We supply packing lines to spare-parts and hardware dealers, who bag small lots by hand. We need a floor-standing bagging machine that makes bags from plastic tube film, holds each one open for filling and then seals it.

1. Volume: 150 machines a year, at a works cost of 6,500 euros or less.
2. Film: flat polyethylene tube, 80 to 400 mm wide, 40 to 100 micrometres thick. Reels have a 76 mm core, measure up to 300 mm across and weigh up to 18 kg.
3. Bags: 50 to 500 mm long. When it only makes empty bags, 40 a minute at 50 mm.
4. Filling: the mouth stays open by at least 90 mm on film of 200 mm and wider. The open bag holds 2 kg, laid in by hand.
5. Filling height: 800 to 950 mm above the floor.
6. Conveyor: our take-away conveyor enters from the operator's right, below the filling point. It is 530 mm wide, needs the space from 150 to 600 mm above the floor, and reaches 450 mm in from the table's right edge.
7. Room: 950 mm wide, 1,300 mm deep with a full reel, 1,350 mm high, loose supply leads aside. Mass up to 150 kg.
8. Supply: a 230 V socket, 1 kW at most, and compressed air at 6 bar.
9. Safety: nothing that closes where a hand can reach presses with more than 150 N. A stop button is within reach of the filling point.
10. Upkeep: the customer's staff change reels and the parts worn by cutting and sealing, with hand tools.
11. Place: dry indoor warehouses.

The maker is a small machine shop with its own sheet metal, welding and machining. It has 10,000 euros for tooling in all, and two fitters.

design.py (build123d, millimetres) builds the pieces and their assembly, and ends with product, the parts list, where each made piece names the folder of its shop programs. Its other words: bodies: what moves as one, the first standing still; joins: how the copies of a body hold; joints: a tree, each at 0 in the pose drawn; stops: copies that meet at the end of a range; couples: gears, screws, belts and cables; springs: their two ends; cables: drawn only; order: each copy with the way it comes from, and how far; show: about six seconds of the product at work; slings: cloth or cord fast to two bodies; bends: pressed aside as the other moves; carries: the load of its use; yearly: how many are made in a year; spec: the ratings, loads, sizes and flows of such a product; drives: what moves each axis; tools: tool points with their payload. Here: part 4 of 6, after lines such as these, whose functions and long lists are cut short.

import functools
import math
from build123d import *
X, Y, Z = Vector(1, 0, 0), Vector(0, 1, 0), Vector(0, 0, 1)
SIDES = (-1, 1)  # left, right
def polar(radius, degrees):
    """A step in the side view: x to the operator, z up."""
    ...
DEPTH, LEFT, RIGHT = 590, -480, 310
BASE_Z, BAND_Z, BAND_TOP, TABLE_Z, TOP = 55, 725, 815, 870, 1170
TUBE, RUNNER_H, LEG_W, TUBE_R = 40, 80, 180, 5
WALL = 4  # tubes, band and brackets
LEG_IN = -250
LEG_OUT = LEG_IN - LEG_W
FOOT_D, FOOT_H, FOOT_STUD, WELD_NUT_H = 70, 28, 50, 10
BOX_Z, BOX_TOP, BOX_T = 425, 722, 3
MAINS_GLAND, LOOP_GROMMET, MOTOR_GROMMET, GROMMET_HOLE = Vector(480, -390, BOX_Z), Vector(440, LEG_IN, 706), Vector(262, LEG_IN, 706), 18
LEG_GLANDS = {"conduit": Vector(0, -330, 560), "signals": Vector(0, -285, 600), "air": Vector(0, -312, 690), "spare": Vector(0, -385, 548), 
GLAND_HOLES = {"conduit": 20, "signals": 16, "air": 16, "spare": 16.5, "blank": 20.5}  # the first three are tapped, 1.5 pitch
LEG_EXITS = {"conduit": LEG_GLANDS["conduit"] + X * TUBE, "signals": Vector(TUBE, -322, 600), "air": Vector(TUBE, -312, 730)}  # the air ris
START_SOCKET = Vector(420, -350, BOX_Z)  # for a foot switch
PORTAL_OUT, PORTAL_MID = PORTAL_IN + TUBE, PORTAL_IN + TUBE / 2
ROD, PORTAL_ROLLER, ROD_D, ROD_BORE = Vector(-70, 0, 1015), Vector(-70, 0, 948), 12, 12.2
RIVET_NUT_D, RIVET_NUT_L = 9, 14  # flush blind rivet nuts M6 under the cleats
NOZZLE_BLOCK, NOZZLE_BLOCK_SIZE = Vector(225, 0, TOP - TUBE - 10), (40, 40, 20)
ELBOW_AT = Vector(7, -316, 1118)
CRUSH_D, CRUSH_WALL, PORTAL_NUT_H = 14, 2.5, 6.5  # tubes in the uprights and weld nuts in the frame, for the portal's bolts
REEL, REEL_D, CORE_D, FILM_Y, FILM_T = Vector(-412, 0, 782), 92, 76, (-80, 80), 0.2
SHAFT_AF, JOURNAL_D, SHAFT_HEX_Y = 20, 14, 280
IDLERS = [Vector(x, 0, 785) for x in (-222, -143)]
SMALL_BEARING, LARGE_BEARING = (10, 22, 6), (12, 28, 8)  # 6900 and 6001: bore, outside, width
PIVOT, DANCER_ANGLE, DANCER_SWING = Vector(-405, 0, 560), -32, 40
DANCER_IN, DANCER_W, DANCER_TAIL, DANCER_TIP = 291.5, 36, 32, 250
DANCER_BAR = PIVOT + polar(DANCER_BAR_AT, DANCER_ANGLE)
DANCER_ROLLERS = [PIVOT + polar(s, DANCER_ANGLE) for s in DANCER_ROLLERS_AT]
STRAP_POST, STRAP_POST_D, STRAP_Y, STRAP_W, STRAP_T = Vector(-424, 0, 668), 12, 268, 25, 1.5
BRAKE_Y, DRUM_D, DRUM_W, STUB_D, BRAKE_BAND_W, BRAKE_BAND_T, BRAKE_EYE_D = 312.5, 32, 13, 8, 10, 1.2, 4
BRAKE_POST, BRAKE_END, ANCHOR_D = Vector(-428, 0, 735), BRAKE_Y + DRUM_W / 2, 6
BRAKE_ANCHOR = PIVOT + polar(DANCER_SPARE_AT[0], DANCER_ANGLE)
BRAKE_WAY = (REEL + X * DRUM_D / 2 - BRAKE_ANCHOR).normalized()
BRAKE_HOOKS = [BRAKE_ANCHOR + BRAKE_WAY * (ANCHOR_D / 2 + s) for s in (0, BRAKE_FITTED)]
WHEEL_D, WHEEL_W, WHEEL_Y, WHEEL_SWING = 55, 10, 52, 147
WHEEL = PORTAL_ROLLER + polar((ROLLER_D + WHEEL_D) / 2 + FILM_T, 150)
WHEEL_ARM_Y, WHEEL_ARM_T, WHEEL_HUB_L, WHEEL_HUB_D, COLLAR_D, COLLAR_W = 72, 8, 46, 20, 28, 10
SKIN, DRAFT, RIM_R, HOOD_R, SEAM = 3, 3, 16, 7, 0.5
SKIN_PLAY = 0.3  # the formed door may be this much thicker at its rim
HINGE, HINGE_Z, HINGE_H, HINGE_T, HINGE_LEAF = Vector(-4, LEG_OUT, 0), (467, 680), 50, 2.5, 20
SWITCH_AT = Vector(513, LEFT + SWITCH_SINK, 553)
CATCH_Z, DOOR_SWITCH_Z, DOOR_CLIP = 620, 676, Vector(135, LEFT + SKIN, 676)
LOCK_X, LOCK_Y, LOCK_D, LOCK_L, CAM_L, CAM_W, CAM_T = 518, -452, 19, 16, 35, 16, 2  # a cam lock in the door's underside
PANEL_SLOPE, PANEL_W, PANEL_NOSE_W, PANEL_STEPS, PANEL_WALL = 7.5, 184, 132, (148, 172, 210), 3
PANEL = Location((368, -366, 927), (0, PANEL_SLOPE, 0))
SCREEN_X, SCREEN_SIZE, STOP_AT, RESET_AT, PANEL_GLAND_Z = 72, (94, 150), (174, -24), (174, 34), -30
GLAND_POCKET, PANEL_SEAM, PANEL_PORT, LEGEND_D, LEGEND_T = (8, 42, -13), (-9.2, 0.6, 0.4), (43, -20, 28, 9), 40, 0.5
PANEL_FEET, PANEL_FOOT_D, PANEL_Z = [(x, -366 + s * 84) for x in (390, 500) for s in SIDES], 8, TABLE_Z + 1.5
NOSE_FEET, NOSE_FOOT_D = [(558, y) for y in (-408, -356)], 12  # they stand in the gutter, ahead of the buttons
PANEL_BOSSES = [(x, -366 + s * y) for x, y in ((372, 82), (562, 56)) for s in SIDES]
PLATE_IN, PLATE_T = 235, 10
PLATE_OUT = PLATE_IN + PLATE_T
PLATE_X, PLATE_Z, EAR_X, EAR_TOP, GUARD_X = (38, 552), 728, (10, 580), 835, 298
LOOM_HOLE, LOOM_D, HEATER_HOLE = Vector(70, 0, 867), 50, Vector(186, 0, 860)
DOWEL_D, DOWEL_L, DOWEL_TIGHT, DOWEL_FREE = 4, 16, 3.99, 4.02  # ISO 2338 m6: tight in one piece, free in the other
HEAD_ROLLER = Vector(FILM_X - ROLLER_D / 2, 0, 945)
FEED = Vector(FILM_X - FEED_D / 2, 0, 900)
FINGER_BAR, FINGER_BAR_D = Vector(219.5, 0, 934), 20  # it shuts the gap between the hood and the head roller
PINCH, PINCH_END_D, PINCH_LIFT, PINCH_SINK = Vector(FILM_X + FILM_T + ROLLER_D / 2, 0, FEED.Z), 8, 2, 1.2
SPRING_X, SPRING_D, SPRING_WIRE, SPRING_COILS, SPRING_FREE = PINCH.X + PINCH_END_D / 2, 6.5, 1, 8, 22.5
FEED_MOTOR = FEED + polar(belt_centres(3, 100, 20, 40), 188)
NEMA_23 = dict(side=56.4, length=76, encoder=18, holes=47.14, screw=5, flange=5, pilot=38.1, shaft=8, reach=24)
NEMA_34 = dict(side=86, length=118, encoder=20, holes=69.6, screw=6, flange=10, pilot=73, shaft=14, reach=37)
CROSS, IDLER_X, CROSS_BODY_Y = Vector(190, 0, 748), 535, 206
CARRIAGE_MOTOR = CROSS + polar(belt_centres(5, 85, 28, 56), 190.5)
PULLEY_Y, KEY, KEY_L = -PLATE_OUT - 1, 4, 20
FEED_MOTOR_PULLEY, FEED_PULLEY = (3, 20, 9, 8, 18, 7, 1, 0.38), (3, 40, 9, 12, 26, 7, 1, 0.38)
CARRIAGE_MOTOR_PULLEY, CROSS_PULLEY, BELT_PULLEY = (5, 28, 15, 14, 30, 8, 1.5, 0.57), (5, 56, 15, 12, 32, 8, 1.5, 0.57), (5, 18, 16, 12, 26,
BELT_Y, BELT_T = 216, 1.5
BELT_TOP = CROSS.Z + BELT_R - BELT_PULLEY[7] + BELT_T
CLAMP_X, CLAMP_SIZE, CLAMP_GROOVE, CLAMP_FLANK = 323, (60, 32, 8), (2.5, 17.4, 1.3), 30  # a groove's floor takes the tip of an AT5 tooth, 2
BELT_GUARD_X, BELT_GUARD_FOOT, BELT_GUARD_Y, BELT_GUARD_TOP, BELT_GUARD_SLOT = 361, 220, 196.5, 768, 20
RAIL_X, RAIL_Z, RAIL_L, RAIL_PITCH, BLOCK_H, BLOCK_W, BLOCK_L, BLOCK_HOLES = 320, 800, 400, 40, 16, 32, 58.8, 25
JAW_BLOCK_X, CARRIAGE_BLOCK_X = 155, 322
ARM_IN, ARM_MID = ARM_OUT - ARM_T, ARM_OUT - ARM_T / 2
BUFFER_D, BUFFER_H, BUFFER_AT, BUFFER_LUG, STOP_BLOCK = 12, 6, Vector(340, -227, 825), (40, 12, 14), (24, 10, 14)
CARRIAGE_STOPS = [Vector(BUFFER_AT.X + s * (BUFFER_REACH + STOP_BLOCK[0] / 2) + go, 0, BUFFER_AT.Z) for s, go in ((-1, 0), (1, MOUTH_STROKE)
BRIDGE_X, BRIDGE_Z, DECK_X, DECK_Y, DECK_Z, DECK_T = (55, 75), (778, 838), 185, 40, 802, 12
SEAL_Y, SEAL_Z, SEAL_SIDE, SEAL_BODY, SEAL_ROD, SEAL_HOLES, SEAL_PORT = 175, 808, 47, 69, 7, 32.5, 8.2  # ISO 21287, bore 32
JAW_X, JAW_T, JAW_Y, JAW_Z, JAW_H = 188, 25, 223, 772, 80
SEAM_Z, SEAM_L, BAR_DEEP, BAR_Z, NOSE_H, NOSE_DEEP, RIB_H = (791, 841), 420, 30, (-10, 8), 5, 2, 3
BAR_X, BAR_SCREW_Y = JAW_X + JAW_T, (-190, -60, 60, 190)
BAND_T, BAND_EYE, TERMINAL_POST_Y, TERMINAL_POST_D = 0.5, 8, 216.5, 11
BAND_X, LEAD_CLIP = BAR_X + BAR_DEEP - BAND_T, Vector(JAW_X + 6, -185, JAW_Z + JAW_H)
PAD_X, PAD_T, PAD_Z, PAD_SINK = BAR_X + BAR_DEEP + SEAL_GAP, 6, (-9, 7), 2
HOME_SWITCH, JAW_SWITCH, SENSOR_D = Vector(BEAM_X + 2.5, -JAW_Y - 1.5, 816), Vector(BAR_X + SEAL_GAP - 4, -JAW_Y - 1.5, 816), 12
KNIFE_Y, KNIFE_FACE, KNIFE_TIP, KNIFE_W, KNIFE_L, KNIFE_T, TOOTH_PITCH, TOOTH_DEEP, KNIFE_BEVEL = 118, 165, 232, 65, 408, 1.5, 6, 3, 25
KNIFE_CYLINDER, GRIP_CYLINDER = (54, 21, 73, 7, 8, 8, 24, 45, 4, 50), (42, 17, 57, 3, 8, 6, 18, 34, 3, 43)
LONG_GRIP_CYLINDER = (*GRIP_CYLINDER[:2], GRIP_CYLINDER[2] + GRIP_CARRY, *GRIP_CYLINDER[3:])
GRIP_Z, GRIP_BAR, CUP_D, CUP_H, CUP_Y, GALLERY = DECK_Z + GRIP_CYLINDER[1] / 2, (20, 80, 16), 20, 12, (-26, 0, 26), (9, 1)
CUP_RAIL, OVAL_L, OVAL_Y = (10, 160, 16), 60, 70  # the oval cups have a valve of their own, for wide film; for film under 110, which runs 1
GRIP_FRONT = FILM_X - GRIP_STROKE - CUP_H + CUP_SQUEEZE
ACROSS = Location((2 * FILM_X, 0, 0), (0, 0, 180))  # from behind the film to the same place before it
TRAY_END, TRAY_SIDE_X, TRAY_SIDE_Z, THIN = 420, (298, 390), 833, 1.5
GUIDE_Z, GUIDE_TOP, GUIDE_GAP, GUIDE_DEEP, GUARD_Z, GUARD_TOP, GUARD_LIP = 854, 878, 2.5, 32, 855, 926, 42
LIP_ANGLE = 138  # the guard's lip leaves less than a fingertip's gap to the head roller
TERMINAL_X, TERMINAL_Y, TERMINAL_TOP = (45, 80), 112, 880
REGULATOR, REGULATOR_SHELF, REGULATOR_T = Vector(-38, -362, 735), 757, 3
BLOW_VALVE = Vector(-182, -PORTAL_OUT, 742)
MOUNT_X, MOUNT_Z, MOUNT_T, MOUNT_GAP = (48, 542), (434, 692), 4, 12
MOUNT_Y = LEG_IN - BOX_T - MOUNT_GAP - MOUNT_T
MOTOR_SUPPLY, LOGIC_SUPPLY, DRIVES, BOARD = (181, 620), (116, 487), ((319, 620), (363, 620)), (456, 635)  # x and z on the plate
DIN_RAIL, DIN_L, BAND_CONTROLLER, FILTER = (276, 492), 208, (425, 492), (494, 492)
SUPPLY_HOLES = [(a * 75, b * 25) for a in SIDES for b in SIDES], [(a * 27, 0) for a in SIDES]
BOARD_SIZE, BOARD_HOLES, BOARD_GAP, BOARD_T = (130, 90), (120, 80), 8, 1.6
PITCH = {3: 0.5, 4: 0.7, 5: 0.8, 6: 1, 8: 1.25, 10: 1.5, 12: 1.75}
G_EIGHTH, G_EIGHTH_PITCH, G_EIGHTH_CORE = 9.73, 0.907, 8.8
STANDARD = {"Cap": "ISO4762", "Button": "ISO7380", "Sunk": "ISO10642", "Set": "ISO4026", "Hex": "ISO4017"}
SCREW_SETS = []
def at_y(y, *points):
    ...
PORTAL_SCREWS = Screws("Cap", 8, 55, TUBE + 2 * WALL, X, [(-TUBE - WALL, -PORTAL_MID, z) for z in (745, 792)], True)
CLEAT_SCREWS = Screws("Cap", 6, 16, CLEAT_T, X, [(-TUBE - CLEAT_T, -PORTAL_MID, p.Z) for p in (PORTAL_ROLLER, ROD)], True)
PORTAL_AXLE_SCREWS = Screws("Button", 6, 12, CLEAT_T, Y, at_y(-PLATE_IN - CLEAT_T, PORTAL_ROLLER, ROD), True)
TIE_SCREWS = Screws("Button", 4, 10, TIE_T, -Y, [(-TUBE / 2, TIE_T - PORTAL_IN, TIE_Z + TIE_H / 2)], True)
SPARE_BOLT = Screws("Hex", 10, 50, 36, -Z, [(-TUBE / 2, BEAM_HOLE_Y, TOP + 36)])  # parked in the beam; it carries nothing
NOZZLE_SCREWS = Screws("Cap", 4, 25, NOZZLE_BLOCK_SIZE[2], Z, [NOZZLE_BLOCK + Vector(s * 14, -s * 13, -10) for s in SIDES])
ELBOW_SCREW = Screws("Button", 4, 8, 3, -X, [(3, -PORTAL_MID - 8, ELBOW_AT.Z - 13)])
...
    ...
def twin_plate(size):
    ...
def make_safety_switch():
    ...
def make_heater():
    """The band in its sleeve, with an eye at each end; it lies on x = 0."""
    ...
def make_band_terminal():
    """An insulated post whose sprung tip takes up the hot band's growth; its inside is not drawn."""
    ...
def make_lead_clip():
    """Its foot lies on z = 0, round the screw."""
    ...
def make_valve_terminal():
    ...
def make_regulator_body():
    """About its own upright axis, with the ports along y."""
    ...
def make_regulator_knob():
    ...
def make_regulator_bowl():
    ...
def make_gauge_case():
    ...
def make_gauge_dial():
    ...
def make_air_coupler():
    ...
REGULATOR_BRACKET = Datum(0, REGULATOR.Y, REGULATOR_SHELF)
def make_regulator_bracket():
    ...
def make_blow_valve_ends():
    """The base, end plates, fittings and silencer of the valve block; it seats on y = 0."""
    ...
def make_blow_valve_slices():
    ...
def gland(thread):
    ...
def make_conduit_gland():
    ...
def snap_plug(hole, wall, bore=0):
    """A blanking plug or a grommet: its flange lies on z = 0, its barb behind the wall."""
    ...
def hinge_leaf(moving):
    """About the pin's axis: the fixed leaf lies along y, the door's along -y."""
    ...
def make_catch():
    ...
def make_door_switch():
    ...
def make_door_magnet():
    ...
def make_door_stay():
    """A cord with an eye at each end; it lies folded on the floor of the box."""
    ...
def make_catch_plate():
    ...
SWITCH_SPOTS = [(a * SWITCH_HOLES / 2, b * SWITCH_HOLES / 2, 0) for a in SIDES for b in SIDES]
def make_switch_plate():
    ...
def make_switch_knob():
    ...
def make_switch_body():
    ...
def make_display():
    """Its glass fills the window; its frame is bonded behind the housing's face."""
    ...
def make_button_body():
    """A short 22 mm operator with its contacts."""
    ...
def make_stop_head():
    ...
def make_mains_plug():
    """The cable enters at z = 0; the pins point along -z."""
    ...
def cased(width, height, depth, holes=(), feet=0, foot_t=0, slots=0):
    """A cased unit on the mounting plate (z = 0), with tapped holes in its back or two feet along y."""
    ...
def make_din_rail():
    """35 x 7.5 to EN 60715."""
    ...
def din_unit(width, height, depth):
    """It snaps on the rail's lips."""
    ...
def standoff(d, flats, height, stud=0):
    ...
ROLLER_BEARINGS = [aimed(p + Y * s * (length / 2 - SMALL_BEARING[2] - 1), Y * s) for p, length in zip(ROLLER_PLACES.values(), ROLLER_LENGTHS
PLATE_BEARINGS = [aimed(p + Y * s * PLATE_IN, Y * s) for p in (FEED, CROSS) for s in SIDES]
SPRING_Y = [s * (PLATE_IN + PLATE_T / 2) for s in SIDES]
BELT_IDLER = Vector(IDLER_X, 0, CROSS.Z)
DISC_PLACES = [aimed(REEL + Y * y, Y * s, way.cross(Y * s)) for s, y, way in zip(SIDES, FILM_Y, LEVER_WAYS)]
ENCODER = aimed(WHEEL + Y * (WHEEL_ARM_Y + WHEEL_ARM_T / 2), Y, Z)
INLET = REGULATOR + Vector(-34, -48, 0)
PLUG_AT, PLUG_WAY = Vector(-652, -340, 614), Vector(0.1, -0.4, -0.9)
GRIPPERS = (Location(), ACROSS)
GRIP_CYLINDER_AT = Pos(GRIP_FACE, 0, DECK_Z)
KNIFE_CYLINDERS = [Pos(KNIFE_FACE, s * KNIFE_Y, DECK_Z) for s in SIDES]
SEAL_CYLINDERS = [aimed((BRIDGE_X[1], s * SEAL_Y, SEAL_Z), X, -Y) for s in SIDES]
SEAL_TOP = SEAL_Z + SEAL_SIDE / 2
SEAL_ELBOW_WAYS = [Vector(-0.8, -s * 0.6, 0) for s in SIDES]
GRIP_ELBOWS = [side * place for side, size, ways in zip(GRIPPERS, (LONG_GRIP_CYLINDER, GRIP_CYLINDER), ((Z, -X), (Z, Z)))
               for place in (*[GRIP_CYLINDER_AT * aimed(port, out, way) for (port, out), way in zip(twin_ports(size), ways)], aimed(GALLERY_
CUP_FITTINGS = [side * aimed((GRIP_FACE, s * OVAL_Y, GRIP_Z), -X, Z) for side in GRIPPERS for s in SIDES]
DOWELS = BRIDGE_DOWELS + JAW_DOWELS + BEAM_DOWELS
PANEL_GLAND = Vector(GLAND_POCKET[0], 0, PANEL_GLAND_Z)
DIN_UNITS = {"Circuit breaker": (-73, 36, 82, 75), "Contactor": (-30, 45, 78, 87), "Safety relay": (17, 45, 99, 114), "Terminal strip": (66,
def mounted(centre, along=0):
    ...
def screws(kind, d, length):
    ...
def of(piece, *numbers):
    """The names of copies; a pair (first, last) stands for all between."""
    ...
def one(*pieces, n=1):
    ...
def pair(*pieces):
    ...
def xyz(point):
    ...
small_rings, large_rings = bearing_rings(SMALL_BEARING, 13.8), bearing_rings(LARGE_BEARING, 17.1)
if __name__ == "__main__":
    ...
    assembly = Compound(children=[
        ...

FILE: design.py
        NOZZLE.place * make_nozzle_block(),  # Nozzle block-1
        *[aimed(NOZZLE_BLOCK + Y * s * 20, Y * s, X) * make_hose_connector() for s in SIDES],  # Hose connector
        Pos(LEFT_HOSE[0]) * segmented_hose(LEFT_HOSE),  # Left hose-1
        Pos(RIGHT_HOSE[0]) * segmented_hose(RIGHT_HOSE),  # Right hose-1
        *[aimed(hose[-1], Y * s, Z) * make_flat_nozzle() for s, hose in zip(SIDES, (LEFT_HOSE, RIGHT_HOSE))],  # Flat nozzle
        aimed(NOZZLE_BLOCK - X * 20, -X, Y) * push_in(G_EIGHTH, 8, False),  # Nozzle fitting-1
        Pos(ELBOW_AT) * make_union_elbow(),  # Union elbow-1
        BRACKETS[-1].place * make_left_bracket(),  # Left bracket-1
        BRACKETS[1].place * make_right_bracket(),  # Right bracket-1
        *[Pos(REEL.X, -s * SADDLE.at.Y, REEL.Z) * make_saddle() for s in SIDES],  # Saddle
        SADDLE_PLATE.place * make_saddle_plate(),  # Saddle plate-1
        Pos(REEL.X, -SADDLE_PLATE.at.Y, REEL.Z) * make_slotted_plate(),  # Slotted plate-1
        aimed(REEL, Y, DRUM_WAY) * make_reel_shaft(),  # Reel shaft-1
        aimed(REEL + Y * BRAKE_Y, Y, DRUM_WAY) * make_brake_drum(),  # Brake drum-1
        aimed(BRAKE_POST + Y * (PORTAL_OUT + BRAKE_END) / 2, -Y) * make_brake_post(),  # Brake post-1
        Pos(0, BRAKE_Y, 0) * make_brake_band(),  # Brake band-1
        aimed(BRAKE_HOOKS[0] + Y * BRAKE_Y, BRAKE_WAY) * make_brake_spring(),  # Brake spring-1
        aimed(BRAKE_ANCHOR + Y * (DANCER_IN + WALL), Y) * make_spring_anchor(),  # Spring anchor-1
        *[place * make_reel_disc() for place in DISC_PLACES],  # Reel disc
        *[place * aimed((0, SHAFT_AF / 2, LEVER_Z), Y, Z) * make_clamping_lever() for place in DISC_PLACES],  # Clamping lever
        aimed(REEL + Y * FILM_Y[0], Y) * make_film_reel(),  # Film reel-1
        Pos(0, 0, 0) * make_film_web(),  # Film web-1
        *[aimed(p, Y) * make_long_roller() for p in (*IDLERS, *DANCER_ROLLERS)],  # Long roller
        *[aimed(p, Y) * make_short_roller() for p in (PORTAL_ROLLER, HEAD_ROLLER, PINCH)],  # Short roller
        *[aimed(p, Y) * make_idler_axle() for p in IDLERS],  # Idler axle
        *[aimed(p, Y) * make_dancer_axle() for p in DANCER_ROLLERS],  # Dancer axle
        *[aimed(p, Y) * make_short_axle() for p in (PORTAL_ROLLER, HEAD_ROLLER)],  # Short axle
        aimed(PINCH, Y) * make_pinch_axle(),  # Pinch axle-1
        *[place * small_rings[0] for place in ROLLER_BEARINGS],  # Roller bearing inner
        *[place * small_rings[1] for place in ROLLER_BEARINGS],  # Roller bearing outer
        *[aimed(PIVOT - Y * s * DANCER_ARM.at.Y, -Y, polar(1, DANCER_ANGLE)) * make_dancer_arm() for s in SIDES],  # Dancer arm
        aimed(DANCER_BAR, Y) * make_dancer_bar(),  # Dancer bar-1
        *[aimed(PIVOT + Y * s * DANCER_IN, Y * s) * make_pivot_bush() for s in SIDES],  # Pivot bush
        *[aimed(PIVOT + Y * s * PORTAL_OUT, Y * s) * make_pivot_screw() for s in SIDES],  # Pivot screw
        *[aimed(PIVOT + Y * s * (PORTAL_OUT - WALL), Y * -s) * lock_nut(8) for s in SIDES],  # Lock nut M8
        *[place * lock_nut(8) for place in nut_places(STOP_SCREWS)],  # Lock nut M8
        aimed(STRAP_POST + Y * (PORTAL_OUT - WALL - POST_L / 2), Y) * make_band_post(),  # Band post-1
        Pos(0, STRAP_Y, 0) * make_dancer_strap(),  # Dancer strap-1
        aimed(ROD, Y) * make_portal_rod(),  # Portal rod-1
        *[aimed(ROD + Y * y, Y, Z) * make_rod_collar() for y in COLLAR_Y],  # Rod collar
        aimed(ROD + Y * WHEEL_ARM_Y, Y) * make_wheel_hub(),  # Wheel hub-1
        WHEEL_ARM.place * make_wheel_arm(),  # Wheel arm-1
        ENCODER * make_encoder_body(),  # Encoder-1
        ENCODER * make_encoder_shaft(),  # Encoder shaft-1
        aimed(WHEEL + Y * WHEEL_Y, Y, Z) * make_wheel_centre(),  # Measuring wheel-1
        aimed(WHEEL + Y * WHEEL_Y, Y, Z) * sleeve(WHEEL_D, 49, -WHEEL_W / 2, WHEEL_W / 2),  # Wheel tyre-1
        COVER.place * make_table_cover(),  # Table cover-1
        DOOR.place * make_door(),  # Door-1
        *[Pos(HINGE + Z * z) * hinge_leaf(False) for z in HINGE_Z],  # Hinge frame leaf
        *[Location(HINGE + Z * z, DRAFT) * hinge_leaf(True) for z in HINGE_Z],  # Hinge door leaf
        *[place * lock_nut(4) for bolts in (DOOR_SCREWS, *STAY_SCREWS) for place in nut_places(bolts)],  # Lock nut M4
        aimed(BRAKE_ANCHOR + Y * DANCER_IN, -Y) * lock_nut(4),  # Lock nut M4-7
        *[Pos(x, y, PANEL_Z + PANEL_WALL) * lock_nut(4) for x, y in NOSE_FEET],  # Lock nut M4
        LOCK * make_lock_barrel(),  # Lock barrel-1
        LOCK * Pos(0, 0, SKIN + SKIN_PLAY) * nut(LOCK_D, 22, 3),  # Barrel nut-1
        LOCK * make_lock_cam(),  # Lock cam-1
        KEEPER.place * make_lock_keeper(),  # Lock keeper-1
        Pos(0, 0, 0) * make_door_stay(),  # Door stay-1
        Pos(DEPTH - TUBE, LEG_OUT, DOOR_SWITCH_Z) * make_door_switch(),  # Door switch-1
        Pos(DEPTH - TUBE - 7, LEFT + SKIN + 6.5, DOOR_SWITCH_Z) * make_door_magnet(),  # Door switch magnet-1
        Pos(DEPTH - TUBE, LEG_OUT, CATCH_Z) * make_catch(),  # Magnet catch-1
        Pos(DEPTH - TUBE - 8, LEFT + SKIN + 0.75, CATCH_Z) * make_catch_plate(),  # Catch plate-1
        aimed(SWITCH_AT, -Y, X) * make_switch_plate(),  # Switch plate-1
        aimed(SWITCH_AT, -Y, X) * make_switch_knob(),  # Switch knob-1
        aimed(SWITCH_AT, -Y, X) * make_switch_body(),  # Main switch-1
        PANEL * make_panel_housing(),  # Panel housing-1
        PANEL_BASE.place * make_panel_base(),  # Panel base-1
        aimed(DOOR_CLIP, Y, Z) * make_cable_clamp(),  # Cable clamp-1
        *[Pos(x, y, TABLE_Z) * make_panel_foot() for x, y in PANEL_FEET],  # Panel foot
        *[Pos(x, y, PANEL_Z) * make_nose_foot() for x, y in NOSE_FEET],  # Nose foot
        *[aimed((x, y, PANEL_Z + PANEL_WALL), -Z) * sleeve(4, 3, -5, 0) for x, y in PANEL_BOSSES],  # Insert
        PANEL * Pos(SCREEN_X, 0) * make_display(),  # Touch display-1
        PANEL * Pos(STOP_AT) * sleeve(LEGEND_D, 22.3, 0, LEGEND_T),  # Stop ring-1
        PANEL * Pos(*STOP_AT, LEGEND_T) * make_button_body(),  # Stop button-1
        PANEL * Pos(*STOP_AT, LEGEND_T) * make_stop_head(),  # Stop mushroom-1
        PANEL * Pos(RESET_AT) * make_button_body(),  # Reset button-1
        *[PANEL * Pos(*at, -PANEL_WALL - 5) * sleeve(28, 22, 0, 5) for at in (STOP_AT, RESET_AT)],  # Button nut
        PANEL * aimed(PANEL_GLAND, -X, Y) * make_conduit_gland(),  # Conduit gland-1
        PANEL * aimed(PANEL_GLAND + X * PANEL_WALL, X, Y) * nut(20, 24, 5),  # Gland nut M20-1
        aimed(LEG_GLANDS["conduit"], -X, Y) * make_conduit_gland(),  # Conduit gland-2
        *[aimed(LEG_GLANDS[name], -X, Y) * gland(16) for name in ("signals", "air")],  # Cable gland
        aimed(MAINS_GLAND, -Z) * gland(16),  # Cable gland-3
        aimed(START_SOCKET, -Z) * make_start_socket(),  # Start socket-1
        *[Pos(p + Z * BOX_T) * nut(16, 20, 5) for p in (MAINS_GLAND, START_SOCKET)],  # Gland nut M16
        aimed(LEG_GLANDS["spare"], -X) * snap_plug(GLAND_HOLES["spare"], WALL),  # Small blanking plug-1
        aimed(LEG_GLANDS["blank"], -X) * snap_plug(GLAND_HOLES["blank"], WALL),  # Large blanking plug-1
        *[aimed(p, X) * snap_plug(GROMMET_HOLE, WALL, 13) for p in LEG_EXITS.values()],  # Leg grommet
        *[aimed(p, Y) * snap_plug(GROMMET_HOLE, BOX_T, 13) for p in (LOOP_GROMMET, MOTOR_GROMMET)],  # Wall grommet
        aimed(PLUG_AT, -PLUG_WAY) * make_mains_plug(),  # Mains plug-1
        REGULATOR_BRACKET.place * make_regulator_bracket(),  # Regulator bracket-1
        Pos(REGULATOR) * make_regulator_body(),  # Regulator-1
        Pos(REGULATOR.X, REGULATOR.Y, REGULATOR_SHELF + REGULATOR_T) * sleeve(35, 30, 0, 6),  # Regulator nut-1
        Pos(REGULATOR) * make_regulator_knob(),  # Regulator knob-1
        Pos(REGULATOR) * make_regulator_bowl(),  # Filter bowl-1
        aimed(REGULATOR, -X, Z) * make_gauge_case(),  # Gauge case-1
        aimed(REGULATOR, -X, -Z) * make_gauge_dial(),  # Gauge dial-1
        Pos(INLET) * make_air_coupler(),  # Air coupler-1
        Pos(BLOW_VALVE) * make_blow_valve_ends(),  # Blow valve base-1
        Pos(BLOW_VALVE) * make_blow_valve_slices(),  # Blow valve-1
        PLATES[-1].place * make_left_side_plate(),  # Left side plate-1
        PLATES[1].place * make_right_side_plate(),  # Right side plate-1
        aimed(LOOM_HOLE - Y * PLATE_OUT, -Y) * snap_plug(LOOM_D, PLATE_T, LOOM_D - 4),  # Loom grommet-1
        aimed(HEATER_HOLE - Y * PLATE_OUT, -Y, Z) * gland(16),  # Cable gland-4
        *[aimed(p - way * DOWEL_L / 2, way) * make_dowel() for p, way in DOWELS],  # Dowel
        aimed(FINGER_BAR, Y) * make_finger_bar(),  # Finger bar-1
        *[place * flange_nut(5) for bolts in (FEED_MOTOR_SCREWS, EAR_SCREWS) for place in nut_places(bolts)],  # Flange nut M5
        *[place * flange_nut(6) for place in nut_places(CARRIAGE_MOTOR_SCREWS)],  # Flange nut M6
        *[place * large_rings[0] for place in PLATE_BEARINGS],  # Shaft bearing inner
        *[place * large_rings[1] for place in PLATE_BEARINGS],  # Shaft bearing outer
        BRIDGE.place * make_bridge(),  # Bridge-1
        DECK.place * make_deck(),  # Deck-1
        Pos(TERMINAL_X[0], 0, BRIDGE_Z[1]) * make_valve_terminal(),  # Valve terminal-1
        Pos(FEED) * make_feed_shaft(),  # Feed shaft-1
        aimed(FEED, Y) * make_feed_sleeve(),  # Feed sleeve-1
        aimed(FEED_MOTOR - Y * PLATE_IN, -Y, Z) * stepper_body(NEMA_23),  # Feed motor-1
        aimed(FEED_MOTOR - Y * PLATE_IN, -Y, Z) * stepper_shaft(NEMA_23),  # Feed motor shaft-1
        aimed(FEED_MOTOR + Y * PULLEY_Y, -Y, Z) * pulley(FEED_MOTOR_PULLEY),  # Feed motor pulley-1

        aimed(FEED + Y * PULLEY_Y, -Y, Z) * pulley(FEED_PULLEY, flanged=False),  # Feed pulley-1
        Pos(FEED_MOTOR + Y * (PULLEY_Y - 13.5)) * toothed_belt(FEED_MOTOR, FEED, FEED_MOTOR_PULLEY, FEED_PULLEY, 1.2),  # Feed belt-1
        *[aimed((SPRING_X, y, PINCH.Z), X) * make_pinch_spring() for y in SPRING_Y],  # Pinch spring
        GUARD.place * make_guard(),  # Guard-1
        aimed(LIP + polar(GUARD_LIP / 2 + 1, LIP_ANGLE), polar(1, LIP_ANGLE - 90), Y) * make_film_scale(),  # Film scale-1
        Pos(GUARD_X + THIN, 0, GUARD_Z) * make_safety_edge(),  # Safety edge-1
        APRON.place * make_mouth_frame(),  # Mouth frame-1
        GUIDE.place * make_film_comb(),  # Film comb-1
        ACROSS * GUIDE.place * make_film_guide(),  # Film guide-1
        Pos(CROSS) * make_cross_shaft(),  # Cross shaft-1
        *[Pos(CROSS.X, y, CROSS.Z + LARGE_BEARING[0] / 2 - 2.5) * make_key() for y in KEY_Y],  # Key
        aimed(CARRIAGE_MOTOR - Y * PLATE_IN, -Y, Z) * stepper_body(NEMA_34),  # Carriage motor-1
        aimed(CARRIAGE_MOTOR - Y * PLATE_IN, -Y, Z) * stepper_shaft(NEMA_34),  # Carriage motor shaft-1
        aimed(CARRIAGE_MOTOR + Y * PULLEY_Y, -Y, Z) * pulley(CARRIAGE_MOTOR_PULLEY, 5),  # Carriage motor pulley-1
        aimed(CROSS + Y * PULLEY_Y, -Y, Z) * pulley(CROSS_PULLEY, KEY, flanged=False),  # Cross shaft pulley-1
        Pos(CARRIAGE_MOTOR + Y * (PULLEY_Y - 18)) * toothed_belt(CARRIAGE_MOTOR, CROSS, CARRIAGE_MOTOR_PULLEY, CROSS_PULLEY, 1.7),  # Stage belt-1
        *[aimed(CROSS + Y * s * (PLATE_IN - 1), Y * -s, Z) * pulley(BELT_PULLEY, KEY, boss=True) for s in SIDES],  # Belt pulley
        *[aimed(BELT_IDLER + Y * s * (PLATE_IN - 1), Y * -s, Z) * pulley(BELT_PULLEY, hub=False) for s in SIDES],  # Idler pulley
        *[aimed(BELT_IDLER + Y * s * PLATE_IN, Y * -s) * make_idler_stud() for s in SIDES],  # Idler stud
        *[aimed(BELT_IDLER + Y * s * PLATE_OUT, Y * s) * lock_nut(8) for s in SIDES],  # Lock nut M8
        *[Pos(CROSS + Y * s * BELT_Y) * toothed_belt(CROSS, BELT_IDLER, BELT_PULLEY, BELT_PULLEY, BELT_T) for s in SIDES],  # Carriage belt
        *[Location((BELT_GUARD_X, s * PLATE_IN, PLATE_Z), 90 + 90 * s) * make_belt_guard() for s in SIDES],  # Belt guard
        *[aimed((RAIL_X, s * PLATE_IN, RAIL_Z), Y * -s, X) * make_rail() for s in SIDES],  # Guide rail
        *[aimed((x, s * PLATE_IN, RAIL_Z), Y * -s, X) * make_rail_block() for x in (JAW_BLOCK_X, CARRIAGE_BLOCK_X) for s in SIDES],  # Rail block
        *[Pos(p + Y * s * (PLATE_IN - STOP_BLOCK[1] / 2)) * make_stop_block() for p in CARRIAGE_STOPS for s in SIDES],  # Stop block
        *[Location((BUFFER_AT.X, -s * BUFFER_AT.Y, BUFFER_AT.Z), 90 + 90 * s) * make_buffer_lug() for s in SIDES],  # Buffer lug
        *[aimed((BUFFER_AT.X + end * BUFFER_LUG[0] / 2, -s * BUFFER_AT.Y, BUFFER_AT.Z), X * end) * make_buffer() for end in SIDES for s in SIDES],  # Buffer
        aimed(HOME_SWITCH, -Y) * make_safety_switch(),  # Home switch-1
        aimed(JAW_SWITCH, -Y) * make_safety_switch(),  # Jaw switch-1
        *[aimed(p, -Y, X) * nut(SENSOR_D, 18, 6) for p in at_y(-PLATE_OUT, HOME_SWITCH, JAW_SWITCH)],  # Switch nut
        *[place * make_seal_cylinder() for place in SEAL_CYLINDERS],  # Seal cylinder
        *[place * make_seal_rod() for place in SEAL_CYLINDERS],  # Seal rod
        *[place * Pos(0, 0, SEAL_BODY + SEAL_ROD) * make_floating_joint() for place in SEAL_CYLINDERS],  # Floating joint
        *[Pos(BRIDGE_X[1] + SEAL_PORT, s * SEAL_Y, SEAL_TOP) * push_in(G_EIGHTH, 6, False) for s in SIDES],  # Seal fitting
        *[aimed((BRIDGE_X[1] + SEAL_BODY - SEAL_PORT, s * SEAL_Y, SEAL_TOP), Z, way) * push_in(G_EIGHTH, 6, True) for s, way in zip(SIDES, SEAL_ELBOW_WAYS)],  # Seal elbow
        JAW.place * make_jaw_frame(),  # Jaw frame-1
        *[Pos(JAW_BLOCK_X, s * ARM_MID, RAIL_Z) * make_jaw_arm() for s in SIDES],  # Jaw arm
        *[Pos(BAR_X, 0, z) * make_heated_bar() for z in SEAM_Z],  # Heated bar
        *[aimed((BAR_X, s * TERMINAL_POST_Y, z), X) * make_band_terminal() for z in SEAM_Z for s in SIDES],  # Band terminal
        *[Pos(BAND_X, 0, z) * make_heater() for z in SEAM_Z],  # Heater
        Pos(LEAD_CLIP) * make_lead_clip(),  # Lead clip-1
        SHROUD.place * make_knife_guard(),  # Knife guard-1
        *[Pos(JAW_X, s * KNIFE_Y, DECK_Z) * make_knife_deck() for s in SIDES],  # Knife deck
        *[place * twin_body(KNIFE_CYLINDER) for place in KNIFE_CYLINDERS],  # Knife cylinder
        *[place * twin_plate(KNIFE_CYLINDER) for place in KNIFE_CYLINDERS],  # Knife slide
        *[place * Pos(port) * push_in(5, 4, False) for place in KNIFE_CYLINDERS for port, _ in twin_ports(KNIFE_CYLINDER)],  # Knife fitting
        HOLDER.place * make_knife_holder(),  # Knife holder-1
        KNIFE.place * make_knife(),  # Knife-1
        GRIP_CYLINDER_AT * twin_body(LONG_GRIP_CYLINDER),  # Long gripper cylinder-1
        GRIP_CYLINDER_AT * twin_plate(LONG_GRIP_CYLINDER),  # Long gripper slide-1
        ACROSS * GRIP_CYLINDER_AT * twin_body(GRIP_CYLINDER),  # Gripper cylinder-1
        ACROSS * GRIP_CYLINDER_AT * twin_plate(GRIP_CYLINDER),  # Gripper slide-1
        *[side * GRIPPER.place * make_cup_rail() for side in GRIPPERS],  # Cup rail
        *[side * GRIP_BAR_AT.place * make_gripper_bar() for side in GRIPPERS],  # Gripper bar
        *[side * aimed((GRIP_FRONT, y, GRIP_Z), X, Z) * make_suction_cup() for side in GRIPPERS for y in CUP_Y],  # Suction cup
        *[side * aimed((GRIP_BAR_AT.at.X, s * OVAL_Y, GRIP_Z), X, Z) * make_oval_cup() for side in GRIPPERS for s in SIDES],  # Oval cup
        *[place * push_in(5, 4, False) for place in CUP_FITTINGS],  # Cup fitting
        *[place * push_in(5, 4, True) for place in GRIP_ELBOWS],  # Gripper elbow
        *[side * aimed(GALLERY_AT + Y * GRIP_BAR[1] / 2, Y) * make_port_plug() for side in GRIPPERS],  # Port plug
        BEAM.place * make_front_beam(),  # Front beam-1
        *[Pos(PAD_X, 0, z) * make_pressure_pad() for z in SEAM_Z],  # Pressure pad
        *[Pos(CARRIAGE_BLOCK_X, s * ARM_MID, RAIL_Z) * make_carriage_arm() for s in SIDES],  # Carriage arm
        SHELF.place * make_shelf(),  # Shelf-1
        TRAY.place * make_tray(),  # Tray-1
        *[Location((CLAMP_X, s * BELT_Y, BELT_TOP), 90 + 90 * s) * make_clamp_block() for s in SIDES],  # Clamp block
        *[Pos(CLAMP_X, s * BELT_Y, BELT_TOP) * make_belt_clamp() for s in SIDES],  # Belt clamp
        *[aimed(at_y(LEG_IN - BOX_T, seat)[0], -Y) * standoff(5, 8, MOUNT_GAP) for seat, _ in MOUNT_SCREWS.spots],  # Plate spacer
        MOUNT.place * make_mounting_plate(),  # Mounting plate-1
        mounted(MOTOR_SUPPLY) * cased(237, 100, 41, holes=SUPPLY_HOLES[0], slots=14),  # Motor supply-1
        mounted(LOGIC_SUPPLY) * cased(99, 97, 30, holes=SUPPLY_HOLES[1], slots=7),  # Logic supply-1
        *[mounted(centre) * cased(34, 100, 76, feet=56, foot_t=3, slots=3) for centre in DRIVES],  # Stepper drive
        mounted(BAND_CONTROLLER) * cased(60, 80, 50, feet=46, foot_t=3, slots=5),  # Band controller-1
        mounted(FILTER) * cased(50, 64, 30, feet=38, foot_t=1),  # Mains filter-1
        mounted(DIN_RAIL) * make_din_rail(),  # DIN rail-1
        mounted(DIN_RAIL, DIN_UNITS["Circuit breaker"][0]) * din_unit(*DIN_UNITS["Circuit breaker"][1:]),  # Circuit breaker-1
        mounted(DIN_RAIL, DIN_UNITS["Contactor"][0]) * din_unit(*DIN_UNITS["Contactor"][1:]),  # Contactor-1
        mounted(DIN_RAIL, DIN_UNITS["Safety relay"][0]) * din_unit(*DIN_UNITS["Safety relay"][1:]),  # Safety relay-1
        mounted(DIN_RAIL, DIN_UNITS["Terminal strip"][0]) * din_unit(*DIN_UNITS["Terminal strip"][1:]),  # Terminal strip-1
        *[aimed(at_y(MOUNT_Y, seat)[0], -Y) * standoff(3, 5.5, BOARD_GAP, 6) for seat, _ in BOARD_SCREWS.spots],  # Board spacer
        mounted(BOARD) * Pos(0, 0, BOARD_GAP) * make_controller_board(),  # Controller board-1
        Pos(EARTH_SCREW.spots[0][0]) * sleeve(10, 5.3, -2, 0),  # Earth lug-1
        aimed(EARTH_SCREW.spots[0][0] - Z * (EARTH_SCREW.grip + BOX_T), -Z) * flange_nut(5),  # Flange nut M5-9
        *[place * screw for place, screw in screws("Button", 3, 5)],  # Button screw M3x5 with thread lock
        *[place * screw for place, screw in screws("Button", 3, 6)],  # Button screw M3x6 with thread lock
        *[place * screw for place, screw in screws("Button", 4, 5)],  # Button screw M4x5 with thread lock
        *[place * screw for place, screw in screws("Button", 4, 8)],  # Button screw M4x8
        *[place * screw for place, screw in screws("Button", 4, 10)],  # Button screw M4x10 with thread lock
        *[place * screw for place, screw in screws("Button", 4, 12)],  # Button screw M4x12
        *[place * screw for place, screw in screws("Button", 4, 16)],  # Button screw M4x16
        *[place * screw for place, screw in screws("Button", 4, 20)],  # Button screw M4x20
        *[place * screw for place, screw in screws("Button", 5, 8)],  # Button screw M5x8
        *[place * screw for place, screw in screws("Button", 5, 12)],  # Button screw M5x12
        *[place * screw for place, screw in screws("Button", 5, 20)],  # Button screw M5x20 with thread lock
        *[place * screw for place, screw in screws("Button", 6, 12)],  # Button screw M6x12 with thread lock
        *[place * screw for place, screw in screws("Button", 6, 16)],  # Button screw M6x16 with thread lock
        *[place * screw for place, screw in screws("Button", 6, 20)],  # Button screw M6x20 with thread lock
        *[place * screw for place, screw in screws("Cap", 3, 12)],  # Cap screw M3x12
        *[place * screw for place, screw in screws("Cap", 3, 14)],  # Cap screw M3x14 with thread lock
        *[place * screw for place, screw in screws("Cap", 3, 20)],  # Cap screw M3x20 with thread lock
        *[place * screw for place, screw in screws("Cap", 3, 35)],  # Cap screw M3x35 with thread lock
        *[place * screw for place, screw in screws("Cap", 4, 10)],  # Cap screw M4x10 with thread lock
        *[place * screw for place, screw in screws("Cap", 4, 12)],  # Cap screw M4x12
        *[place * screw for place, screw in screws("Cap", 4, 16)],  # Cap screw M4x16 with thread lock
        *[place * screw for place, screw in screws("Cap", 4, 20)],  # Cap screw M4x20
        *[place * screw for place, screw in screws("Cap", 4, 25)],  # Cap screw M4x25 with thread lock
        *[place * screw for place, screw in screws("Cap", 4, 35)],  # Cap screw M4x35 with thread lock
        *[place * screw for place, screw in screws("Cap", 5, 10)],  # Cap screw M5x10
        *[place * screw for place, screw in screws("Cap", 5, 14)],  # Cap screw M5x14
        *[place * screw for place, screw in screws("Cap", 5, 20)],  # Cap screw M5x20
        *[place * screw for place, screw in screws("Cap", 5, 25)],  # Cap screw M5x25
        *[place * screw for place, screw in screws("Cap", 5, 30)],  # Cap screw M5x30
        *[place * screw for place, screw in screws("Cap", 5, 35)],  # Cap screw M5x35 with thread lock
        *[place * screw for place, screw in screws("Cap", 6, 16)],  # Cap screw M6x16 with thread lock
        *[place * screw for place, screw in screws("Cap", 6, 25)],  # Cap screw M6x25
        *[place * screw for place, screw in screws("Cap", 6, 30)],  # Cap screw M6x30
        *[place * screw for place, screw in screws("Cap", 6, 35)],  # Cap screw M6x35
        *[place * screw for place, screw in screws("Cap", 8, 16)],  # Cap screw M8x16
        *[place * screw for place, screw in screws("Cap", 8, 55)],  # Cap screw M8x55
        *[place * screw for place, screw in screws("Hex", 10, 50)],  # Hex screw M10x50
        *[place * screw for place, screw in screws("Set", 4, 5)],  # Set screw M4x5 with thread lock
        *[place * screw for place, screw in screws("Set", 4, 8)],  # Set screw M4x8 with thread lock
        *[place * screw for place, screw in screws("Sunk", 3, 10)],  # Sunk screw M3x10
        *[place * screw for place, screw in screws("Sunk", 4, 16)],  # Sunk screw M4x16 with thread lock
    ])


# ---- What each piece is
YELLOW, BLACK, BRIGHT, ALUMINIUM = "#d6c55c paint", "#17181a plastic", "zinc steel", "aluminium"
STEEL, ALLOY, STAINLESS, SHAFTING = "mild steel S235", "aluminium 6061-T6", "stainless steel 304", "steel C45"


def made(material, finish, *names):
    return {name: {"folder": name.lower().replace(" ", "_"), "material": material, "finish": finish} for name in names}


def bought(name, material, finish, grams, *threads, **more):
    return {"bought": name, "material": material, "finish": finish, "grams": grams, **({"threads": sum(threads, [])} if threads else {}), **more}


def male(d, z0, z1, pitch=None):
    return [{"male": True, "d": d, "pitch": pitch or PITCH[d], "from": [0, 0, z0], "to": [0, 0, z1]}]


def female(d, points, way, deep, pitch=None):
    return [{"male": False, "d": d, "pitch": pitch or PITCH[d], "from": xyz(p), "to": xyz(Vector(p) + way * deep)} for p in points]


def tapped_nut(name, material, finish, grams, d, height, pitch=None):
    return bought(name, material, finish, grams, female(d, [(0, 0, 0)], Z, height, pitch))


def port_threads(size):
    return [t for port, way in twin_ports(size) for t in female(5, [port], -way, 4.5)]


FOOT, HOSE_KIT, ENCODER_UNIT, WHEEL_UNIT = "levelling foot 70 x M12", "segmented air hose kit 1/4 inch with flat nozzle", "incremental encoder 38 mm, 600 pulses, 24 V", "measuring wheel 55 mm with tyre"
HINGE_UNIT, SWITCH_UNIT, STOP_UNIT = "butt hinge 50 x 40", "main switch 2-pole 230 V 20 A, lockable, with detents", "emergency stop button 22 mm, 2 NC, 24 V"
AIR_UNIT, BLOW_UNIT = "filter regulator G1/4 with gauge, shut-off valve and coupler", "valve block 24 V 3 W: dump valve, blow valve and pressure switch"
LOCK_UNIT, SAFETY_SWITCH = "cam lock 19 x 16 with a cam of 35 and its key", "inductive safety switch M12, 24 V, two outputs, 4 mm on all metals"
FEED_UNIT, CARRIAGE_UNIT = "stepper motor NEMA 23, 48 V 4 A, 2.2 N m, with encoder", "stepper motor NEMA 34, 48 V 6 A, 8.5 N m, with encoder"
SEAL_UNIT, KNIFE_UNIT, GRIP_UNIT = "compact air cylinder ISO 21287, bore 32, stroke 25, with switch", "twin-rod air cylinder, bore 16, stroke 20, with switch", "twin-rod air cylinder, bore 10, stroke 10"
LONG_GRIP_UNIT, GRIP_SLIDE_THREADS = "twin-rod air cylinder, bore 10, stroke 60", female(3, [(0, s * 13, GRIP_CYLINDER[1] / 2 - 4) for s in SIDES], -X, 7)
RAIL_UNIT, IDLER_UNIT = "profile rail size 15 x 400, tapped from below, with blocks", "idler pulley AT5, 18 teeth, on a ball-bearing stud M8"

PIECES = {
    **made(STEEL, YELLOW, "Rear leg", "Front leg", "Leg cap", "Cross member", "Runner", "Tube cap", "Rear rail", "Front rail", "Left rail", "Right rail", "Band corner", "Cover lug", "Box wall",
           "Upright", "Upright cap", "Portal beam", "Portal arm", "Left bracket", "Right bracket", "Dancer arm", "Dancer bar", "Saddle plate", "Slotted plate"),
    **made(STEEL, BRIGHT, "Roller cleat", "Regulator bracket", "Reel shaft", "Idler axle", "Dancer axle", "Short axle", "Pinch axle", "Band post", "Portal rod", "Knife holder",
           "Mounting plate", "Brake drum", "Brake post", "Lock keeper"),
    **made(STEEL, "steel", "Crush tube"),
    **made("galvanised steel DX51D", BRIGHT, "Tie strip", "Belt guard", "Box roof"),
    **made("steel DC01", "#1c1d20 paint", "Guard"),
    **made("aluminium 5052-H32", "black anodised aluminium", "Film scale"),
    **made(SHAFTING, "blackened steel", "Feed shaft", "Cross shaft"),
    **made(ALLOY, ALUMINIUM, "Nozzle block", "Long roller", "Short roller", "Wheel arm", "Wheel hub", "Left side plate", "Right side plate", "Bridge", "Deck", "Shelf", "Jaw frame", "Jaw arm",
           "Front beam", "Carriage arm", "Heated bar", "Gripper bar", "Clamp block", "Belt clamp", "Knife deck", "Knife guard", "Cup rail", "Buffer lug", "Stop block", "Finger bar"),
    **made(STAINLESS, "stainless steel", "Tray", "Film guide", "Film comb", "Mouth frame"),
    **made("spring steel", "steel", "Pinch spring", "Brake spring"),
    **made("stainless steel 420", "stainless steel", "Knife"),
    **made("acetal (POM)", BLACK, "Reel disc", "Saddle", "Rod collar"),
    **made("ABS", BLACK, "Table cover", "Panel base"),
    **made("ABS V0", BLACK, "Door"),
    **made("PETG", BLACK, "Panel housing"),
    **made("silicone", "#b5482f rubber", "Pressure pad"),  # 40 Shore A
    **made("rubber NBR", "black rubber", "Feed sleeve"),
    **made("FR4", "green plastic", "Controller board"),
    **{s.piece: {"bought": f"{STANDARD[s.kind]} M{s.d}x{s.length}", "finish": "blackened steel" if s.piece == COVER_SCREWS[0].piece else BRIGHT} for s in SCREW_SETS},
    "Foot nut": {"bought": "ISO4035 M12"},
    "Dowel": {"bought": f"ISO2338 {DOWEL_D}x{DOWEL_L}"},
    "Lock nut M8": {"bought": "ISO7040 M8"},
    "Lock nut M4": {"bought": "ISO10511 M4"},
    "Switch nut": {"bought": "ISO4035 M12x1"},
    "Insert": {"bought": "INSERT M3x5"},
    **{f"{use} bearing {ring}": {"bought": f"BEARING {size}"} for use, size in (("Roller", 6900), ("Shaft", 6001)) for ring in ("inner", "outer")},
    "Weld nut": tapped_nut("weld nut DIN 929 M12", STEEL, YELLOW, 14, 12, WELD_NUT_H),
    "Portal weld nut": tapped_nut("weld nut DIN 929 M8", STEEL, YELLOW, 5, 8, PORTAL_NUT_H),
    "Rivet nut": tapped_nut("blind rivet nut M6, knurled, flush head, zinc plated", STEEL, BRIGHT, 3.5, 6, RIVET_NUT_L),
    **{f"Flange nut M{d}": tapped_nut(f"serrated flange nut M{d}, class 8, zinc plated, DIN 6923", STEEL, BRIGHT, grams, d, d) for d, grams in ((5, 2.1), (6, 3.8))},
    "Foot stud": bought(FOOT, STEEL, BRIGHT, 66, male(12, FOOT_H + FOOT_STUD, FOOT_H)),
    "Foot base": bought(FOOT, "PA6", BLACK, 75),
    "Hose connector": bought(HOSE_KIT, "acetal (POM)", "#f07818 plastic", 3, male(G_EIGHTH, 0, -7, G_EIGHTH_PITCH)),
    "Left hose": bought(HOSE_KIT, "acetal (POM)", "#1c86c8 plastic", 32),  # both hoses are aimed by hand and stay by the friction of their links; drawn stiff
    "Right hose": bought(HOSE_KIT, "acetal (POM)", "#1c86c8 plastic", 30),
    "Flat nozzle": bought(HOSE_KIT, "acetal (POM)", "#f07818 plastic", 4),
    "Nozzle fitting": bought("push-in fitting G1/8 for 8 mm tube", "brass C360", "nickel", 12, male(G_EIGHTH, 0, -7, G_EIGHTH_PITCH)),
    "Seal fitting": bought("push-in fitting G1/8 for 6 mm tube", "brass C360", "nickel", 10, male(G_EIGHTH, 0, -7, G_EIGHTH_PITCH)),
    "Seal elbow": bought("push-in swivel elbow G1/8 for 6 mm tube", "brass C360", "nickel", 14, male(G_EIGHTH, 0, -7, G_EIGHTH_PITCH)),
    **{name: bought("push-in fitting M5 for 4 mm tube", "brass C360", "nickel", 4, male(5, 0, -4)) for name in ("Knife fitting", "Cup fitting")},
    "Gripper elbow": bought("push-in swivel elbow M5 for 4 mm tube", "brass C360", "nickel", 5, male(5, 0, -4)),

    "Port plug": bought("screw plug M5", "brass C360", "nickel", 2, male(5, 0, -4)),
    "Union elbow": bought("push-in union elbow for 8 mm tube", "PBT-GF30", "grey plastic", 12),
    "Suction cup": bought("suction cup 20 mm with M5 stud", "silicone", "#b5482f rubber", 4, male(5, 0, -4.5)),
    "Oval cup": bought("oval suction cup 60 x 20 on an M5 stem, with check valve", "silicone", "#b5482f rubber", 12, male(5, 0, -4.5)),
    "Clamping lever": bought("clamping lever M6 x 16", "PA6-GF30", BLACK, 40, male(6, 0, 16)),
    "Film reel": bought("reel of LDPE tube, 160 mm wide", "LDPE", "white plastic", 310, prop=True),
    "Film web": bought("LDPE tube, 160 mm wide", "LDPE", "clear", 45, prop=True, flexible=True),
    "Dancer strap": bought("webbing strap 25 mm with two sewn loops", "fabric", "#3a6ea8 fabric", 14, flexible=True),
    "Brake band": bought("woven brake band 10 mm with two sewn loops", "fabric", "#6b5a3a fabric", 3, flexible=True),
    "Spring anchor": bought("spring post 6 mm with M4 stud", STEEL, BRIGHT, 8, male(4, 0, -11)),
    "Pivot bush": bought("flanged plain bush 10 x 12 x 5, steel-backed, with a bronze and PTFE lining", STEEL, "bronze", 2),
    "Pivot screw": bought("shoulder screw ISO 7379, 10 x 6, M8", "alloy steel 42CrMo4", BRIGHT, 18, male(8, 0, -13)),
    "Cable clamp": bought("self-adhesive cable clamp for two cords", "PA6", "white plastic", 3),
    "Panel foot": bought("self-adhesive rubber foot 8 x 1.5", "rubber NR", "black rubber", 0.1),
    "Nose foot": bought("rubber foot 12 mm with M4 stud", "rubber NR", "black rubber", 5, male(4, 0, 10)),
    "Cable tie": bought("cable tie on a self-adhesive base", "PA6", "white plastic", 0.6),
    "Lead clip": bought("cushioned P-clip 8 mm", STEEL, BRIGHT, 3),
    "Buffer": bought("rubber buffer 12 x 6 with M4 stud", "rubber NR", "black rubber", 2, male(4, 0, -6)),
    "Encoder": bought(ENCODER_UNIT, ALLOY, ALUMINIUM, 100, female(3, ENCODER_HOLES, Z, 6)),
    "Encoder shaft": bought(ENCODER_UNIT, STAINLESS, "stainless steel", 8),
    "Measuring wheel": bought(WHEEL_UNIT, ALLOY, "#c0243c paint", 22, female(4, [(8, 0, 8.5)], -X, 5)),
    "Wheel tyre": bought(WHEEL_UNIT, "TPU", "dark grey rubber", 6),
    "Hinge frame leaf": bought(HINGE_UNIT, STEEL, BRIGHT, 28),
    "Hinge door leaf": bought(HINGE_UNIT, STEEL, BRIGHT, 20),
    "Magnet catch": bought("magnetic catch 20 N", "PA6", BLACK, 50),
    "Catch plate": bought("counter plate of the magnetic catch", STEEL, BRIGHT, 8),
    "Lock barrel": bought(LOCK_UNIT, "zinc", "chrome", 20, male(LOCK_D, 0, LOCK_L - 0.2, 1)),
    "Lock cam": bought(LOCK_UNIT, STEEL, BRIGHT, 24),
    "Barrel nut": tapped_nut("nut M19 x 1 of the cam lock", STEEL, BRIGHT, 3, LOCK_D, 3, 1),
    "Door stay": bought("stay cord 4 mm with two eyes", "fabric", "black fabric", 8, flexible=True),
    "Door switch": bought("coded magnetic door interlock switch 24 V, 2 NC, 5 mm range", "PBT-GF30", "#f2cf1d plastic", 40),
    "Door switch magnet": bought("coded magnet for the door switch", "PBT-GF30", "#f2cf1d plastic", 12),
    "Switch plate": bought(SWITCH_UNIT, "PC V0", "#f2cf1d plastic", 20),
    "Switch knob": bought(SWITCH_UNIT, "PC V0", "#d8342c plastic", 25),
    "Main switch": bought(SWITCH_UNIT, "PA6-GF30 V0", "grey plastic", 130, female(4, [(x, y, -SKIN) for x, y, _ in SWITCH_SPOTS], -Z, 10)),
    "Touch display": bought("touch display 7 inch, 24 V 6 W, RS-485 and Ethernet", "glass", "#59636e plastic", 380),
    "Stop button": bought(STOP_UNIT, "PA6-GF30 V0", "chrome", 30, male(22, 0, -12, 1)),
    "Stop mushroom": bought(STOP_UNIT, "PC", "#e03a28 plastic", 12),
    "Stop ring": bought("yellow backing ring 40 mm for a 22 mm stop button", "PVC", "#f2cf1d plastic", 0.6),
    "Reset button": bought("push button 22 mm, 1 NO, 24 V", "PA6-GF30 V0", BLACK, 25, male(22, 0, -12, 1)),
    "Button nut": tapped_nut("ring nut M22 x 1", "PA6-GF30", BLACK, 2, 22, 5, 1),
    "Conduit gland": bought("conduit gland M20 for 18 mm conduit", "PA6", BLACK, 12, male(20, 0, -10, 1.5)),
    "Cable gland": bought("cable gland M16 with strain relief", "PA6", "grey plastic", 8, male(16, 0, -10, 1.5)),
    "Gland nut M20": tapped_nut("gland nut M20 x 1.5", "PA6", BLACK, 2, 20, 5, 1.5),
    "Gland nut M16": tapped_nut("gland nut M16 x 1.5", "PA6", "grey plastic", 2, 16, 5, 1.5),
    "Small blanking plug": bought("blanking plug 16.5", "LDPE", BLACK, 1),
    "Large blanking plug": bought("blanking plug 20.5", "LDPE", "light grey plastic", 2),
    "Leg grommet": bought("grommet 18 for a 4 mm wall", "rubber EPDM", "black rubber", 2),
    "Wall grommet": bought("grommet 18 for a 3 mm wall", "rubber EPDM", "black rubber", 2),
    "Loom grommet": bought("grommet 50 for a 10 mm wall", "rubber EPDM", "black rubber", 7),
    "Roof grommet": bought("grommet 25 for a 1.5 mm wall", "rubber EPDM", "black rubber", 2),
    "Start socket": bought("panel socket M12, 4 poles, 24 V, for a foot switch", "brass C360", "nickel", 20, male(16, 0, -10, 1.5)),
    "Mains plug": bought("mains plug CEE 7/7, 230 V 16 A", "PVC", BLACK, 70),
    "Regulator": bought(AIR_UNIT, "aluminium A380", ALUMINIUM, 330, male(30, 22, 34, 1.5)),
    "Regulator nut": tapped_nut("panel nut M30 x 1.5", "acetal (POM)", BLACK, 3, 30, 6, 1.5),
    "Regulator knob": bought(AIR_UNIT, "acetal (POM)", BLACK, 20),
    "Filter bowl": bought(AIR_UNIT, "PC", "clear", 25),
    "Gauge case": bought(AIR_UNIT, "ABS", BLACK, 40),
    "Gauge dial": bought(AIR_UNIT, ALLOY, "white paint", 5),
    "Air coupler": bought(AIR_UNIT, "brass C360", "#27406e paint", 90),
    "Blow valve base": bought(BLOW_UNIT, "PA6-GF30", BLACK, 220),
    "Blow valve": bought(BLOW_UNIT, "aluminium A380", "light grey paint", 200),
    "Valve terminal": bought("valve terminal 24 V 10 W: four 5/2 valves, a two-stage regulator plate under the seal's, and vacuum ejectors with two valves and a vacuum switch", "aluminium A380", "light grey paint", 780),
    "Feed motor": bought(FEED_UNIT, STEEL, "black paint", 1150),
    "Feed motor shaft": bought(FEED_UNIT, SHAFTING, "steel", 20),
    "Carriage motor": bought(CARRIAGE_UNIT, STEEL, "black paint", 3900),
    "Carriage motor shaft": bought(CARRIAGE_UNIT, SHAFTING, "steel", 70),
    **{name: bought(f"timing pulley {profile}, {size[1]} teeth, bore {size[3]}", ALLOY, ALUMINIUM, grams, female(4, [(size[4] / 2, 0, size[5] / 2)], -X, (size[4] - size[3]) / 2)) for name, profile, size, grams in (
        ("Feed motor pulley", "HTD 3M", FEED_MOTOR_PULLEY, 12), ("Feed pulley", "HTD 3M", FEED_PULLEY, 40), ("Carriage motor pulley", "HTD 5M", CARRIAGE_MOTOR_PULLEY, 80),
        ("Cross shaft pulley", "HTD 5M", CROSS_PULLEY, 285), ("Belt pulley", "AT5", BELT_PULLEY, 38))},
    "Idler pulley": bought(IDLER_UNIT, ALLOY, ALUMINIUM, 30),
    "Idler stud": bought(IDLER_UNIT, SHAFTING, "steel", 45, male(8, 0, -20)),
    "Feed belt": bought("timing belt HTD 300-3M-9", "rubber CR", "black rubber", 7),
    "Stage belt": bought("timing belt HTD 425-5M-15", "rubber CR", "black rubber", 24),
    "Carriage belt": bought("timing belt AT5, 16 wide, cut to 780", "TPU", "white plastic", 42),  # its two ends meet in the clamp; drawn as a loop
    "Key": bought("parallel key DIN 6885 A 4 x 4 x 20", SHAFTING, "steel", 2),
    "Guide rail": bought(RAIL_UNIT, "bearing steel 100Cr6", "steel", 420, female(4, RAIL_HOLES, Z, 7.5)),
    "Rail block": bought(RAIL_UNIT, "bearing steel 100Cr6", "steel", 90, female(3, BLOCK_SPOTS, -Z, 5)),
    **{name: bought(SAFETY_SWITCH, STAINLESS, "stainless steel", 30, male(SENSOR_D, 0, 44, 1)) for name in ("Home switch", "Jaw switch")},
    "Safety edge": bought("self-adhesive safety edge 12 x 20 x 422, 24 V, with end resistor", "rubber EPDM", "black rubber", 70),
    "Seal cylinder": bought(SEAL_UNIT, ALLOY, ALUMINIUM, 294, female(6, SEAL_SPOTS, Z, 12), female(G_EIGHTH, SEAL_PORTS, Y, 7.5, G_EIGHTH_PITCH)),
    "Seal rod": bought(SEAL_UNIT, STAINLESS, "stainless steel", 55, female(8, [(0, 0, SEAL_BODY + SEAL_ROD)], -Z, 14)),
    "Floating joint": bought("floating joint M8", STEEL, BRIGHT, 75, male(8, 0, -12), male(8, COUPLING_L, COUPLING_L + 11)),
    "Knife cylinder": bought(KNIFE_UNIT, ALLOY, ALUMINIUM, 210, port_threads(KNIFE_CYLINDER)),
    "Knife slide": bought(KNIFE_UNIT, STEEL, "steel", 90, female(4, [(-4, s * 21, KNIFE_CYLINDER[1]) for s in SIDES], -Z, 8)),
    "Gripper cylinder": bought(GRIP_UNIT, ALLOY, ALUMINIUM, 100, port_threads(GRIP_CYLINDER)),
    "Gripper slide": bought(GRIP_UNIT, STEEL, "steel", 45, GRIP_SLIDE_THREADS),
    "Long gripper cylinder": bought(LONG_GRIP_UNIT, ALLOY, ALUMINIUM, 175, port_threads(LONG_GRIP_CYLINDER)),
    "Long gripper slide": bought(LONG_GRIP_UNIT, STEEL, "steel", 67, GRIP_SLIDE_THREADS),
    "Heater": bought("impulse sealing band 3 x 0.1 of Alloy 20, 1100 ppm/K, in a PTFE glass sleeve, 24 V 400 W", STAINLESS, "#8a6a45 plastic", 4, flexible=True),
    "Band terminal": bought("insulated band terminal with tension spring, M4 stud, 20 A", "phenolic laminate", "#8a4a25 plastic", 8, male(4, 0, -8), female(3, [(0, 0, BAND_X - BAR_X)], -Z, 7)),
    "Plate spacer": bought("hexagon spacer M5 x 12", STEEL, BRIGHT, 3.5, female(5, [(0, 0, 0)], Z, MOUNT_GAP)),
    "Board spacer": bought("hexagon spacer M3 x 8", "brass C360", "brass", 2, male(3, 0, -6), female(3, [(0, 0, BOARD_GAP)], -Z, BOARD_GAP - 2)),
    "Motor supply": bought("enclosed power supply 230 V to 48 V, 750 W", ALLOY, ALUMINIUM, 1150, female(4, SUPPLY_HOLES[0], Z, 5)),
    "Logic supply": bought("enclosed power supply 230 V to 24 V, 75 W", ALLOY, ALUMINIUM, 300, female(4, SUPPLY_HOLES[1], Z, 5)),
    "Stepper drive": bought("closed-loop stepper drive 48 V 8 A, with enable, alarm and two current settings", ALLOY, "black paint", 290),
    "Band controller": bought("impulse seal controller 48 V 20 A for two bands, thermostat by band resistance, with thermal cut-out", "PBT-GF30 V0", BLACK, 220),
    "Mains filter": bought("mains filter 230 V 6 A", STEEL, BRIGHT, 150),
    "DIN rail": bought("mounting rail 35 x 7.5", STEEL, BRIGHT, 60),
    "Circuit breaker": bought("circuit breaker 2-pole 230 V 6 A", "PA6-GF30 V0", "light grey plastic", 220),
    "Contactor": bought("contactor 230 V 9 A, coil 24 V", "PA6-GF30 V0", "grey plastic", 330),
    "Safety relay": bought("configurable safety relay 24 V, five two-channel inputs, four safe outputs", "PA6-GF30 V0", "#f2cf1d plastic", 320),
    "Terminal strip": bought("terminal strip, 9 ways with earth", "PA6 V0", "grey plastic", 90),
    "Earth lug": bought("ring terminal M5 with serrated washer", "copper", "tin", 1),
}

# ---- What moves as one
ROLLER_NAMES = of("Long roller", (1, 4)) + of("Short roller", (1, 3))
AXLE_NAMES = pair("Idler axle", "Dancer axle", "Short axle") + of("Pinch axle")
GRIP_DRIVES = one("Long gripper cylinder", "Long gripper slide"), one("Gripper cylinder", "Gripper slide")  # rear, front


def rings(use, ring, k):
    """The two bearing rings of the k-th roller or shaft."""
    return of(f"{use} bearing {ring}", 2 * k + 1, 2 * k + 2)


def half(screws, k):
    count = len(screws.names) // 2
    return screws.names[k * count:(k + 1) * count]


def gripper_names(k):
    return [GRIP_DRIVES[k][1], *one("Cup rail", "Gripper bar", "Port plug", n=k + 1), *of("Suction cup", (3 * k + 1, 3 * k + 3)), *of("Gripper elbow", 3 * k + 3), *half(GRIP_BAR_SCREWS, k),
            *of("Oval cup", 2 * k + 1, 2 * k + 2), *of("Cup fitting", 2 * k + 1, 2 * k + 2)]
